**Screw-capped cryogenic vial, 2 mL class**

**Who and why**
- Laboratories freeze liquid samples one by one and need them back intact and uncontaminated.
- Staff wear gloves and often have one hand free.

**Use**
- Single use, supplied sterile (gamma) and capped.
- Holds up to 1.8 mL. Fill is read from outside, 0.5 to 1.8 mL in 0.1 mL steps, within 5%.
- Gas space above a full sample: at least 10% of the closed volume.
- A 1000 microlitre pipette tip reaches the bottom: at least 8.5 mm clear down to the last 0.3 mL.
- Cap closes within three-quarters of a turn, at no more than 150 N·mm, and survives that torque.
- The closure comes away as one piece. No glue or ink touches the sample.
- Top of the cap takes a colour marker 8 mm across and 3 mm deep.

**Fits into**
- Standard cryovial holes, 12.7 mm and up, and 10 x 10 boxes at 12.9 mm pitch: greatest diameter 12.6 mm, closed height 48 to 49 mm.
- A new rack, made to suit the vial, that stops it turning for one-handed opening. The vial drops in after at most 45 degrees of turning and lifts straight out.
- Stands alone on a bench tilted 5 degrees, full or empty.

**Environment**
- Nitrogen vapour at -196 °C; autoclave at 121 °C with the cap loose.
- Water, DMSO, ethanol wipes.
- No leak at 95 kPa pressure difference.

**Mass**
- At most 2.2 g empty, to limit shipping and incineration.

**Making**
- Ten million a year.
- Maker: a clean-room plastics and rubber moulder.
- Sprues are clipped and leave a short stub.
- No hand fitting.

# The design

**Sharing out 12.6 mm**

The box fixes the outside, so the first question is how to spend the diameter. I aim for 12.4 mm, which leaves 0.3 mm in the tightest hole. The usual choice is between a cap that screws over the tube and one that screws into it. Over the tube, each side needs about 0.8 mm of cap wall, 0.6 mm of thread, 0.1 mm of play and 0.65 mm of neck. Even at the full 12.6 mm that leaves an 8.3 mm opening, and the pipette needs 8.5. With the thread inside, the cap's head sits flush above the tube and the opening can be 9.9 mm. The price is that a tipped sample wets the thread, and that a plug takes up room inside.

Height comes next. The bore runs from 9.9 mm at the top to 9.5 mm above a round bottom, where the last of the sample gathers under the pipette. In that shape 1.8 mL stands 28.2 mm above the bench. The plug's tip is at 30.7 mm, the rim at 38.7 mm and the cap's top at 48.5 mm.

Water swells by 9% on freezing, so a full vial needs 0.16 mL of spare room. Below the plug there is only about 0.19 mL, which the ice would nearly fill. I therefore hollow the plug to 8 mm, which adds about 0.45 mL. A recess from above, 9.6 mm at its mouth and 7.6 mm deep, takes the colour marker. A 1 mm web parts the two. Filled in, they would add about 0.9 g and break the mass limit. In the bare recess a marker of 8 mm would have at least 1.4 mm of play and fall out. Three upright ribs therefore pinch it on a 7.9 mm circle, and from 3 mm down they reach further in and carry it flush with the top.

**Materials that stand cold, steam and DMSO**

Tube and cap are medical polypropylene, in a grade that stands gamma radiation. Polycarbonate is tougher in the cold, but DMSO attacks it; polyethylene is too soft at 121 °C. Using one plastic for both means that they shrink alike on cooling. The seal is silicone of 60 Shore A. It hardens in deep cold, so the vial must be closed warm.

**One turn of thread, one spring**

The ring is the only spring in the closure. It is 1.4 mm thick and is squeezed to 1.1 mm between the cap's flange and the middle of the rim, which is 21%. I estimate 30 N of push from that. At 95 kPa, even the full 12.4 mm circle lifts the cap with only 121 mm² x 0.095 MPa = 11.5 N. Hoop stress in the thinnest part of the mouth is 0.095 x 5.5 / 0.65 = 0.8 MPa.

A wet ring could slide outward off a flat rim. The rim therefore slopes inward by 25 degrees, so the ring would have to climb to escape. Silicone keeps its volume: the ring is 11.8 mm across when free and about 12.4 mm when squeezed, flush with the tube.

The thread is right hand, single start, with a 3.2 mm lead. The cap's crest is 10.8 mm and the tube's ridge comes in to 9.9 mm, so they overlap by 0.45 mm a side when centred. They bear over one whole turn, which gives π/4 x (10.8² - 9.9²) = 14.6 mm². If there were no friction at all, 150 N·mm would pull with 2π x 150 / 3.2 = 295 N, or 20 MPa on that flank. Friction will keep the real figure well below this.

A whole turn of bearing means 370 degrees to close, and the brief asks for 270. A single start that bears for less leaves part of the ring with nothing holding it down. Two starts with these ribs need a 6.4 mm lead, which raises the lead angle from 5.6 to 11 degrees. Dry polypropylene holds to about 14 degrees and wet less, so the cap might back off. Two starts at the present lead would halve the ribs, leaving the tube's ridge about 0.4 mm wide at its crest. I choose the sure seal for now, but the longer turn misses the brief: before release the thread must get two starts that each bear half a turn, hold the ring all round between them and close in about 180 + 10 = 190 degrees. Their lead, between 3.2 and 6.4 mm, is to be tested wet against backing off.

The ring meets the rim in about the last 34 degrees, and the rising torque tells the hand to stop. If the user goes on, the flat end of the cap's thread lands on a ledge in the tube 0.1 mm further down, at 29% squeeze. The ring is then about 12.5 mm across, reckoned from its volume; the limit is 12.6 mm.

To keep the ring with the cap, it has a bead round its bore, 0.5 mm thick, that sits in a 0.6 mm groove in the cap's neck. Stretch holds it, without glue.

**A foot that stands and locks**

A plain skirt stands well but gives a rack nothing to hold. Six radial fins do both jobs. They are 60 degrees apart, so the vial finds its place within 30 degrees either way. They reach 11 mm across at the foot and are 0.8 mm thick just above their rounded soles. At 150 N·mm each fin takes about 150 / (6 x 4.5) = 5.6 N if all share.

The nearest tipping edge is about 4.3 mm from the axis. Capped and empty, the centre of mass is about 27 mm up, so the vial tips at about 9 degrees. The soles arch up by 0.9 mm in the middle, which gives the clipped sprue room above the bench.

**What the moulds ask**

At ten million a year all three pieces are moulded in many-cavity tools.

The tube's core unscrews, and the fins keep the tube from turning with it. The bore may nowhere be wider than the ridge's crest, or the core could not pass out. That fixes 9.9 mm at the top of the bore, with the taper below as draft. The wall is 0.85 to 1.2 mm, and 0.65 to 0.7 mm round the mouth. A narrow slide forms fourteen ticks, 0.06 mm deep, which are then inked on the outside. Each sits at the computed level of its volume, about 1.35 mm apart.

The cap's thread comes from two slides, which is simpler than a second unscrewing tool. Their split lines must not cross the sealing seat. I make the neck as wide as the thread's crest, 10.8 mm, so one unbroken ring of steel can form the seat and draw off over the thread. The grip has two fields of thirteen flutes, open toward the top so that they release. Gated in the middle of the recess floor, the cap has 7.6 - 3 = 4.6 mm for its stub under the marker.

The ring is moulded in liquid silicone, parted and gated on its outer edge, off both sealing faces. A clipped stub there has only (12.6 - 12.4) / 2 = 0.1 mm before it breaks the diameter limit, so before release the edge must get a notch that sinks it. There are no bought parts.

**Assembly**

The ring is stretched over the cap's thread until its bead drops into the groove; it is the same either way up. The tube stands in a keyed nest, and the cap is screwed in to torque. Samples are leak-tested before bagging and irradiation.

**Check against the brief**

- Scale: fourteen marks at their computed levels; 5% at 0.5 mL allows about 0.35 mm of error. To be measured on mouldings.
- Gas space: met, about 0.6 mL, or a quarter of the closed volume; a tenth is asked.
- Pipette opening: met down to the round bottom, 9.5 mm at the narrowest where 8.5 is needed; the round bottom holds only the last 0.22 mL.
- Closing within three-quarters of a turn: missed, 370 degrees. The model still has the single-start thread.
- Torque: about 120 N·mm to close by estimate; to be tested. A wet cap may reach the ledge at about 85 N·mm. The ledge's contact is small, and I expect it to start denting near 300 N·mm.
- One-piece closure: the bead should lift the ring away with the cap; to be tested after freezing.
- No glue or ink on the sample: met, as stretch holds the ring and the ink is outside.
- Colour marker: it fits, flush with the top, and three ribs pinch it by 8 - 7.9 = 0.1 mm; their grip is to be tested.
- Diameter and height: height met, 48.5 mm in 48 to 49. Diameter met on the tube, 12.4 mm against 12.6, but open at the ring: its stub isn't sunk yet, and its bulge when overtightened, about 12.5 mm, is to be measured.
- Rack: 30 degrees to find its place, of 45 at most, met; the fins narrow downward, so the vial lifts straight out; fin strength to be tested.
- Standing on a 5 degree tilt: met, about 9 degrees at worst.
- Cold, autoclave, gamma and liquids: materials chosen for them; to be tested. An ink that stands ethanol and DMSO has yet to be chosen.
- 95 kPa: to be tested, above all with a wet ring.
- Mass: met, about 1.9 g of the 2.2 g allowed.
- Ten million a year without hand fitting: three mouldings and machine assembly, with no step by hand. Cavities and cycle times for the yearly number are still to be worked out.

design.py (build123d, millimetres) builds the pieces and their assembly, and ends with product, the parts list, where each made piece names the folder of its shop programs. Its other words: bodies: what moves as one, the first standing still; joints: a tree, each at 0 in the pose drawn; holds_by: the pair that keeps a setting, or hand, or load; stops: copies that meet at the end of a range; order: each copy with the way it comes from, and how far; show: about six seconds of the product at work; comes_out: pulls right out; tube: a soft hose that may be pinched shut; yearly: how many are made in a year; spec: the ratings, loads, sizes and flows of such a product; lead: screwed in along its way.

FILE: design.py
import math

from build123d import *


HEIGHT = 48.5
DRAFT = 0.7

# Tube
TUBE_D = 12.4  # cryovial standard: goes into holes from 12.7 and a 10 x 10 cryobox
TUBE_MID_D, TUBE_LOW_D = 12.3, 11.6  # under the thread and above the round bottom
MOUTH_D = 11  # root of the thread, parallel on a core that unscrews
BORE_D = 9.9  # top of the bore and crest of the ridge, so that the core passes out through the ridge
BOWL_D, BOWL_Z = 9.5, 6.8  # where the round bottom begins
RIM_Z, RIM_R = 38.7, 0.1
RIM_DISH = 25  # the rim slopes inward, so that a wet ring is not squeezed off it
STEP_Z, STEP_W, STEP_H = 6.9, 0.1, 0.3

# Star foot
FINS, FIN_ANGLE = 6, 19
FIN_T, FIN_R = 0.8, 0.25
FOOT_D, TOE_R = 11, 0.6
ARCH_D, ARCH_H = 6.2, 0.9

# Scale, in microlitres; the printed ticks are engraved and inked
TICKS = range(500, 1801, 100)
LONG_TICKS = (500, 1000, 1500, 1800)
TICK_END, TICK_ARC, LONG_TICK_ARC = -71, 23, 39
TICK_R, TICK_DEPTH = 0.3, 0.06

# Thread, the maker's own: right hand, one start; angles run from +x
PITCH = 3.2
FLANK = 25
RUN_OUT = 10
PLUG_D, THREAD_D = 9.6, 10.8
THREAD_W, RIDGE_W = 1.5, 0.8  # crests of the cap's thread and of the tube's ridge
THREAD_Z = 32.7  # middle of the cap's thread at 0 degrees
THREAD_FROM, RIDGE_TO = -180, 180  # one whole turn bears, so the ring is held down all round
THREAD_TO, RIDGE_FROM = 660, -420  # sunk in the collar and in the ledge
CAP_BLUNT, CAP_BLUNT_Z = (20, 130), 36.5  # the groove is filled where it would close to a wedge under the collar
TUBE_BLUNT, TUBE_BLUNT_Z = (60, 140), 31.8  # likewise above the ledge
SPARE = 0.1  # ribs reach so far into the wall, and past the crest to which they are trimmed
FLANK_GAP = 0.02
STOP_GAP = 0.1  # overtightened, the thread's flat end lands on the tube's ledge at 29% squeeze

# Sealing ring, 60 Shore A, drawn free: fitted and squeezed it is 12.4 across, flush with the tube
RING_D, RING_R = 11.8, 0.15
RING_BORE = 10.5  # stretched by 3% on the neck
RING_T = 1.4
BEAD_BORE, BEAD_T = 9.8, 0.5  # lies in the neck's groove and keeps the ring on the cap
SEAL_GAP = 1.1  # flange to the middle of the rim when tight: the ring is squeezed by 21%

# Cap
FLANGE_D, FLANGE_H = 12.3, 0.7
GRIP_D, GRIP_TOP_D, SHOULDER_R = 12.1, 11.9, 0.3
CROWN_D, CROWN_H = 11, 1.4
RECESS_D = 9.6
RECESS_DEPTH, WEB_T = 7.6, 1
MARKER_H = 3  # colour marker, 8 across
RIBS, RIB_T = 3, 0.5
PINCH_D, REST_D = 7.9, 7  # the ribs pinch the marker, and below it reach further in to carry it
HOLLOW_D = 8
NECK_D = THREAD_D  # so that one unbroken steel forms the ring's seat and draws off over the thread
GROOVE_D, GROOVE_W = 10.1, 0.6
COLLAR_Z = 37.4  # where its underside leaves the plug
TIP_Z, THREAD_END_Z = 30.7, 31.2
CAP_R, ROOT_R = 0.25, 0.12
FLUTES, FLUTE_STEP, FLUTE_R = 13, 8, 0.2
FLUTE_FIELDS = (-124, 56)

SEAT_Z = RIM_Z + SEAL_GAP
RING_Z = SEAT_Z - RING_T
GROOVE_Z = SEAT_Z - (RING_T - GROOVE_W) / 2  # its upper wall
COLLAR_TOP = GROOVE_Z - GROOVE_W
LEDGE_Z = THREAD_END_Z - STOP_GAP
# the underside of the tube's ridge bears on the upper flank of the cap's thread
RIDGE_Z = THREAD_Z + (THREAD_W + RIDGE_W) / 2 + (THREAD_D - BORE_D) / 2 * math.tan(math.radians(FLANK)) + FLANK_GAP
FLOOR_Z = HEIGHT - RECESS_DEPTH
CLOSING = RIDGE_TO - THREAD_FROM + RUN_OUT  # degrees from tight to free
SQUEEZING = (RING_T - SEAL_GAP) / PITCH * 360  # of these, with the ring on the rim
OVERRUN = STOP_GAP / PITCH * 360  # degrees from tight to the ledge


def lean(height, angle=DRAFT):
    return height * math.tan(math.radians(angle))


def rise(angle):
    return PITCH * angle / 360


def level(microlitres):
    """Height to which this volume fills the round bottom and the conical bore."""
    r, taper = BOWL_D / 2, (BORE_D - BOWL_D) / 2 / (LEDGE_Z - BOWL_Z)
    cone = microlitres - 2 / 3 * math.pi * r**3
    return BOWL_Z + ((r**3 + 3 * taper * cone / math.pi) ** (1 / 3) - r) / taper


def corners(sketch, *points):
    return [sketch.vertices().sort_by_distance(p)[0] for p in points]


def helical_rib(root_r, crest_r, crest_w, z, start, end):
    """A trapezoidal rib between two angles, at height z at 0 degrees; each end runs out into the wall."""
    spare = math.copysign(SPARE, crest_r - root_r)
    root_r, crest_r, crest_w = root_r - spare, crest_r + spare, crest_w - 2 * lean(SPARE, FLANK)

    def section(angle, share=1):
        depth, top = (crest_r - root_r) * share, crest_w * (1 + share) / 4
        foot = top + lean(abs(depth), FLANK)
        outline = Wire.make_polygon([(0, 0, -foot), (depth, 0, -top), (depth, 0, top), (0, 0, foot)])
        return Rot(Z=angle) * Pos(root_r, 0, z + rise(angle)) * outline

    count = math.ceil((end - start) / 180)
    arc = (end - start) / count
    length = Solid.sweep(Face(section(0)), Edge.make_helix(PITCH, rise(arc), root_r, (0, 0, z)), is_frenet=True)
    lengths = [Rot(Z=start + k * arc) * Pos(Z=rise(start + k * arc)) * length for k in range(count)]
    return lengths + [Solid.make_loft([section(a), section(b, 0.05)]) for a, b in ((start, start - RUN_OUT), (end, end + RUN_OUT))]


def sector(r0, r1, z0, z1, start, end):
    """A block that fills a thread's groove between two angles."""
    r0, r1 = r0 - 2 * SPARE, r1 + 2 * SPARE
    outline = Wire.make_polygon([(r0, 0, z0), (r1, 0, z0), (r1, 0, z1), (r0, 0, z1)])
    return Rot(Z=start) * Solid.revolve(Face(outline), end - start, Axis.Z)


def make_tube(plain_thread=False):
    ridge = helical_rib(MOUTH_D / 2, BORE_D / 2, RIDGE_W, RIDGE_Z, RIDGE_FROM, RIDGE_TO)
    blunt = sector(BORE_D / 2, MOUTH_D / 2, LEDGE_Z - SPARE, TUBE_BLUNT_Z, *TUBE_BLUNT)
    bottom_r, wall_z = TUBE_LOW_D / 2 - STEP_W, STEP_Z + STEP_H
    with BuildPart() as tube:
        # star foot: drafted blades, trimmed to arched soles with round toes
        for k in range(FINS // 2):
            with BuildSketch(Plane.YZ.rotated((0, 0, FIN_ANGLE + k * 360 / FINS))):
                Trapezoid(FIN_T + 2 * lean(STEP_Z), STEP_Z, 90 - DRAFT, rotation=180, align=(Align.CENTER, Align.MAX))
            extrude(amount=TUBE_D / 2, both=True)
        with BuildSketch(Plane.XZ) as foot:
            with BuildLine():
                Polyline((ARCH_D / 2, 0), (FOOT_D / 2, 0), (FOOT_D / 2 + lean(STEP_Z), STEP_Z), (0, STEP_Z), (0, ARCH_H))
                TangentArc((0, ARCH_H), (ARCH_D / 2, 0), tangent=(1, 0))
            make_face()
            fillet(corners(foot, (FOOT_D / 2, 0)), TOE_R)
        revolve(axis=Axis.Z, mode=Mode.INTERSECT)
        fillet([e for face in tube.faces().filter_by(GeomType.CONE) for e in face.edges().sort_by(SortBy.LENGTH)[-2:]], FIN_R)
        # tapered body with round bottom, mouth and sealing rim
        with BuildSketch(Plane.XZ) as half:
            dish = lean((TUBE_D - MOUTH_D) / 4, RIM_DISH)
            rim = (TUBE_D / 2, RIM_Z + dish), (MOUTH_D / 2, RIM_Z - dish)
            with BuildLine():
                CenterArc((0, STEP_Z), bottom_r, -90, 90)
                Polyline((bottom_r, STEP_Z), (TUBE_LOW_D / 2, wall_z), (TUBE_MID_D / 2, LEDGE_Z), *rim,
                         (MOUTH_D / 2, LEDGE_Z), (0, LEDGE_Z), (0, STEP_Z - bottom_r))
            make_face()
            fillet(corners(half, *rim, (MOUTH_D / 2, LEDGE_Z)), RIM_R)
        revolve(axis=Axis.Z)
        # thread: the ridge rises out of the ledge, and the bore runs on through it as its crest
        if not plain_thread:
            add(ridge)
            add(blunt)
        with BuildSketch(Plane.XZ):
            with BuildLine():
                CenterArc((0, BOWL_Z), BOWL_D / 2, -90, 90)
                Polyline((BOWL_D / 2, BOWL_Z), (BORE_D / 2, LEDGE_Z), (BORE_D / 2, RIM_Z), (0, RIM_Z), (0, BOWL_Z - BOWL_D / 2))
            make_face()
        revolve(axis=Axis.Z, mode=Mode.SUBTRACT)
        # scale: shallow, round-bottomed ticks
        for volume in TICKS:
            z, arc = level(volume), LONG_TICK_ARC if volume in LONG_TICKS else TICK_ARC
            r = (TUBE_LOW_D + (TUBE_MID_D - TUBE_LOW_D) * (z - wall_z) / (LEDGE_Z - wall_z)) / 2
            with BuildSketch(Plane.XZ.rotated((0, 0, TICK_END - arc))), Locations((r - TICK_DEPTH + TICK_R, z)):
                Circle(TICK_R)
            revolve(axis=Axis.Z, revolution_arc=arc, mode=Mode.SUBTRACT)
    return tube.part


def make_cap():
    grip_z, crown_z = SEAT_Z + FLANGE_H, HEIGHT - CROWN_H
    collar_r = THREAD_D / 2 + 3 * SPARE
    thread = helical_rib(PLUG_D / 2, THREAD_D / 2, THREAD_W, THREAD_Z, THREAD_FROM, THREAD_TO)
    blunt = sector(PLUG_D / 2, THREAD_D / 2, CAP_BLUNT_Z, COLLAR_TOP, *CAP_BLUNT)
    with BuildPart() as flute:
        for z, d in ((grip_z, GRIP_D), (crown_z, GRIP_TOP_D)):
            with BuildSketch(Plane.XY.offset(z)), Locations((d / 2, 0)):
                Circle(FLUTE_R + lean(z - grip_z, 0.5))
        loft()
    with BuildPart() as rib:
        # drafted blade, trimmed to a sloping top, a crest that pinches the marker and a rest below it
        with BuildSketch(Plane.YZ), Locations((0, FLOOR_Z - SPARE)):
            Trapezoid(RIB_T + 2 * lean(RECESS_DEPTH + SPARE), RECESS_DEPTH + SPARE, 90 - DRAFT, align=(Align.CENTER, Align.MIN))
        extrude(amount=-RECESS_D)
        with BuildSketch(Plane.XZ):
            rest_z, wall_r = HEIGHT - MARKER_H, RECESS_D / 2 + SPARE
            Polygon((REST_D / 2 - lean(rest_z - FLOOR_Z), FLOOR_Z - SPARE), (wall_r, FLOOR_Z - SPARE), (wall_r, HEIGHT - 2 * CAP_R),
                    (PINCH_D / 2, crown_z), (PINCH_D / 2 - lean(crown_z - rest_z), rest_z), (REST_D / 2, rest_z), align=None)
        revolve(axis=Axis.Z, mode=Mode.INTERSECT)
    with BuildPart() as cap:
        # thread, from its flat end into the collar
        add(thread)
        add(blunt)
        split(bisect_by=Plane.XY.offset(THREAD_END_Z))
        split(bisect_by=Plane.XY.offset((COLLAR_Z + COLLAR_TOP) / 2), keep=Keep.BOTTOM)
        # plug, collar, grooved neck, flange, grip and crown; a web parts the recess from the plug's hollow
        with BuildSketch(Plane.XZ) as half:
            lip, tip = (HOLLOW_D / 2, TIP_Z), (PLUG_D / 2, TIP_Z)
            groove = (GROOVE_D / 2, COLLAR_TOP), (GROOVE_D / 2, GROOVE_Z)
            neck_root = (NECK_D / 2, SEAT_Z)
            shoulder, crown_root = (GRIP_TOP_D / 2, crown_z), (CROWN_D / 2, crown_z)
            crown, mouth = (CROWN_D / 2 - lean(CROWN_H), HEIGHT), (RECESS_D / 2, HEIGHT)
            floor = (RECESS_D / 2 - lean(RECESS_DEPTH), FLOOR_Z)
            ceiling = (HOLLOW_D / 2 - lean(FLOOR_Z - WEB_T - TIP_Z), FLOOR_Z - WEB_T)
            Polygon(lip, tip, (PLUG_D / 2, COLLAR_Z), (collar_r, COLLAR_Z + lean(collar_r - PLUG_D / 2, FLANK)),
                    (collar_r, COLLAR_TOP), *groove, (NECK_D / 2, GROOVE_Z), neck_root,
                    (FLANGE_D / 2, SEAT_Z), (FLANGE_D / 2, grip_z), (GRIP_D / 2, grip_z), shoulder, crown_root,
                    crown, mouth, floor, (0, FLOOR_Z), (0, FLOOR_Z - WEB_T), ceiling, align=None)
            fillet(corners(half, lip, tip, crown, mouth, floor, ceiling), CAP_R)
            fillet(corners(half, shoulder), SHOULDER_R)
            fillet(corners(half, *groove, neck_root, crown_root), ROOT_R)
        revolve(axis=Axis.Z)
        # thread and collar have one crest
        with BuildSketch(Plane.XY.offset(TIP_Z)):
            Circle(FLANGE_D)
            Circle(THREAD_D / 2, mode=Mode.SUBTRACT)
        extrude(amount=COLLAR_TOP + SPARE - TIP_Z, mode=Mode.SUBTRACT)
        # two fields of flutes with plain panels between them
        for middle in FLUTE_FIELDS:
            with PolarLocations(0, FLUTES, middle - FLUTE_STEP * (FLUTES - 1) / 2, FLUTE_STEP * FLUTES):
                add(flute.part, mode=Mode.SUBTRACT)
        # upright ribs in the recess for the colour marker
        with PolarLocations(0, RIBS):
            add(rib.part)
    return cap.part


def make_sealing_ring():
    with BuildPart() as ring:
        with BuildSketch(Plane.XZ):
            for bore, thickness in ((RING_BORE, RING_T), (BEAD_BORE, BEAD_T)):
                with Locations(((RING_D + bore) / 4, RING_T / 2)):
                    RectangleRounded((RING_D - bore) / 2, thickness, RING_R)
        revolve(axis=Axis.Z)
    return ring.part


if __name__ == "__main__":
    assembly = Compound(children=[
        Location((0, 0, 0)) * make_tube(),  # Tube-1
        Location((0, 0, 0)) * make_cap(),  # Cap-1
        Location((0, 0, RING_Z)) * make_sealing_ring(),  # Sealing ring-1
    ])

TRAVEL = 10
LIFT = 7  # straight up, from the end of the thread until the plug is clear
GRIP_AT = [0, -GRIP_D / 2, (SEAT_Z + HEIGHT) / 2]
RUBBING = [["Sealing ring-1", "Tube-1"], ["Cap-1", "Tube-1"]]
BY_CAP = {"joint": "cap", "grip": "Cap-1", "at": GRIP_AT, "hold": "Tube-1", "source": "worked"}
BY_MOUTH = {"mate": "open mouth", "grip": "Cap-1", "at": GRIP_AT, "hold": "Tube-1", "source": "worked"}  # off the thread, in mm and N
BY_HOLE = {"mate": "cryovial hole", "grip": "Cap-1", "at": GRIP_AT, "source": "worked"}

product = {
    "name": "Cryovial 2 mL, internal thread, star foot",
    "yearly": 10_000_000,
    "pieces": {
        "Tube": {"folder": "tube", "material": "PP medical", "finish": "clear"},
        "Cap": {"folder": "cap", "material": "PP medical", "finish": "#dcdcde translucent plastic"},
        "Sealing ring": {"folder": "sealing_ring", "material": "silicone", "finish": "#8c8c8c rubber"},
    },
    "bodies": {"tube": ["Tube-1"], "cap": ["Cap-1", "Sealing ring-1"]},
    "joints": [{"name": "cap", "type": "screw", "on": "tube", "moves": "cap", "at": [0, 0, RIM_Z], "axis": [0, 0, 1], "pitch": PITCH,
                "range": [-OVERRUN, CLOSING], "comes_out": True, "holds_by": ["Sealing ring-1", "Tube-1"]}],
    "stops": [{"joint": "cap", "at": -OVERRUN, "between": ["Cap-1", "Tube-1"]}],
    "order": [
        {"put": ["Tube-1"]},
        {"group": "closure", "steps": [{"put": ["Cap-1"]}, {"put": ["Sealing ring-1"], "from": [0, 0, -1], "travel": TRAVEL}]},
        {"put": ["@closure"], "path": [[0, 0, rise(CLOSING)], [0, 0, TRAVEL]], "lead": PITCH, "at": [0, 0, RIM_Z]},
    ],
    "show": [{"move": {"cap": CLOSING}, "seconds": 3}, {"move": {"cap": 0}, "seconds": 3}],
    "spec": {
        "size": [TUBE_D, TUBE_D, HEIGHT],
        "grams": 1.9,
        "mates": [["Tube-1", "cryovial"]],
        "wetted": ["Tube-1", "Cap-1", "Sealing ring-1"],
        "meets": ["water", "DMSO", "ethanol", "autoclave"],  # autoclaved with the cap loose
        "range_c": [-196, 121],  # closed warm and kept in nitrogen vapour, not in the liquid
        "bar": 0.95,
        "loads": [{"in": "Tube-1", "bar": 0.95}, {"joint": "cap", "newton_metres": 0.15}],
        "acts": [
            {"act": "tube from hole", **BY_HOLE, "from": 0, "to": 50, "by": ["weight"], "curve": [[0, 0.02], [50, 0.02]]},
            {"act": "screw cap open", **BY_CAP, "from": 0, "to": CLOSING, "by": RUBBING, "source": "usual: half the closing torque, after storage",
             "curve": [[0, 0], [2, 60], [SQUEEZING / 2, 28], [SQUEEZING, 3], [CLOSING, 2]]},
            {"act": "take cap out", **BY_MOUTH, "from": 0, "to": LIFT, "by": ["weight"], "curve": [[0, 0.007], [LIFT, 0.007]]},
            {"act": "put cap in", **BY_MOUTH, "from": LIFT, "to": 0, "by": ["weight"], "curve": [[LIFT, -0.007], [0, -0.007]]},
            {"act": "screw cap close", **BY_CAP, "from": CLOSING, "to": 0, "by": RUBBING,
             "curve": [[CLOSING, 2], [SQUEEZING, 3], [SQUEEZING / 2, 50], [0, 120]]},
            {"act": "tube into hole", **BY_HOLE, "from": 50, "to": 0, "by": ["weight"], "curve": [[50, -0.02], [0, -0.02]]},
        ],
    },
}
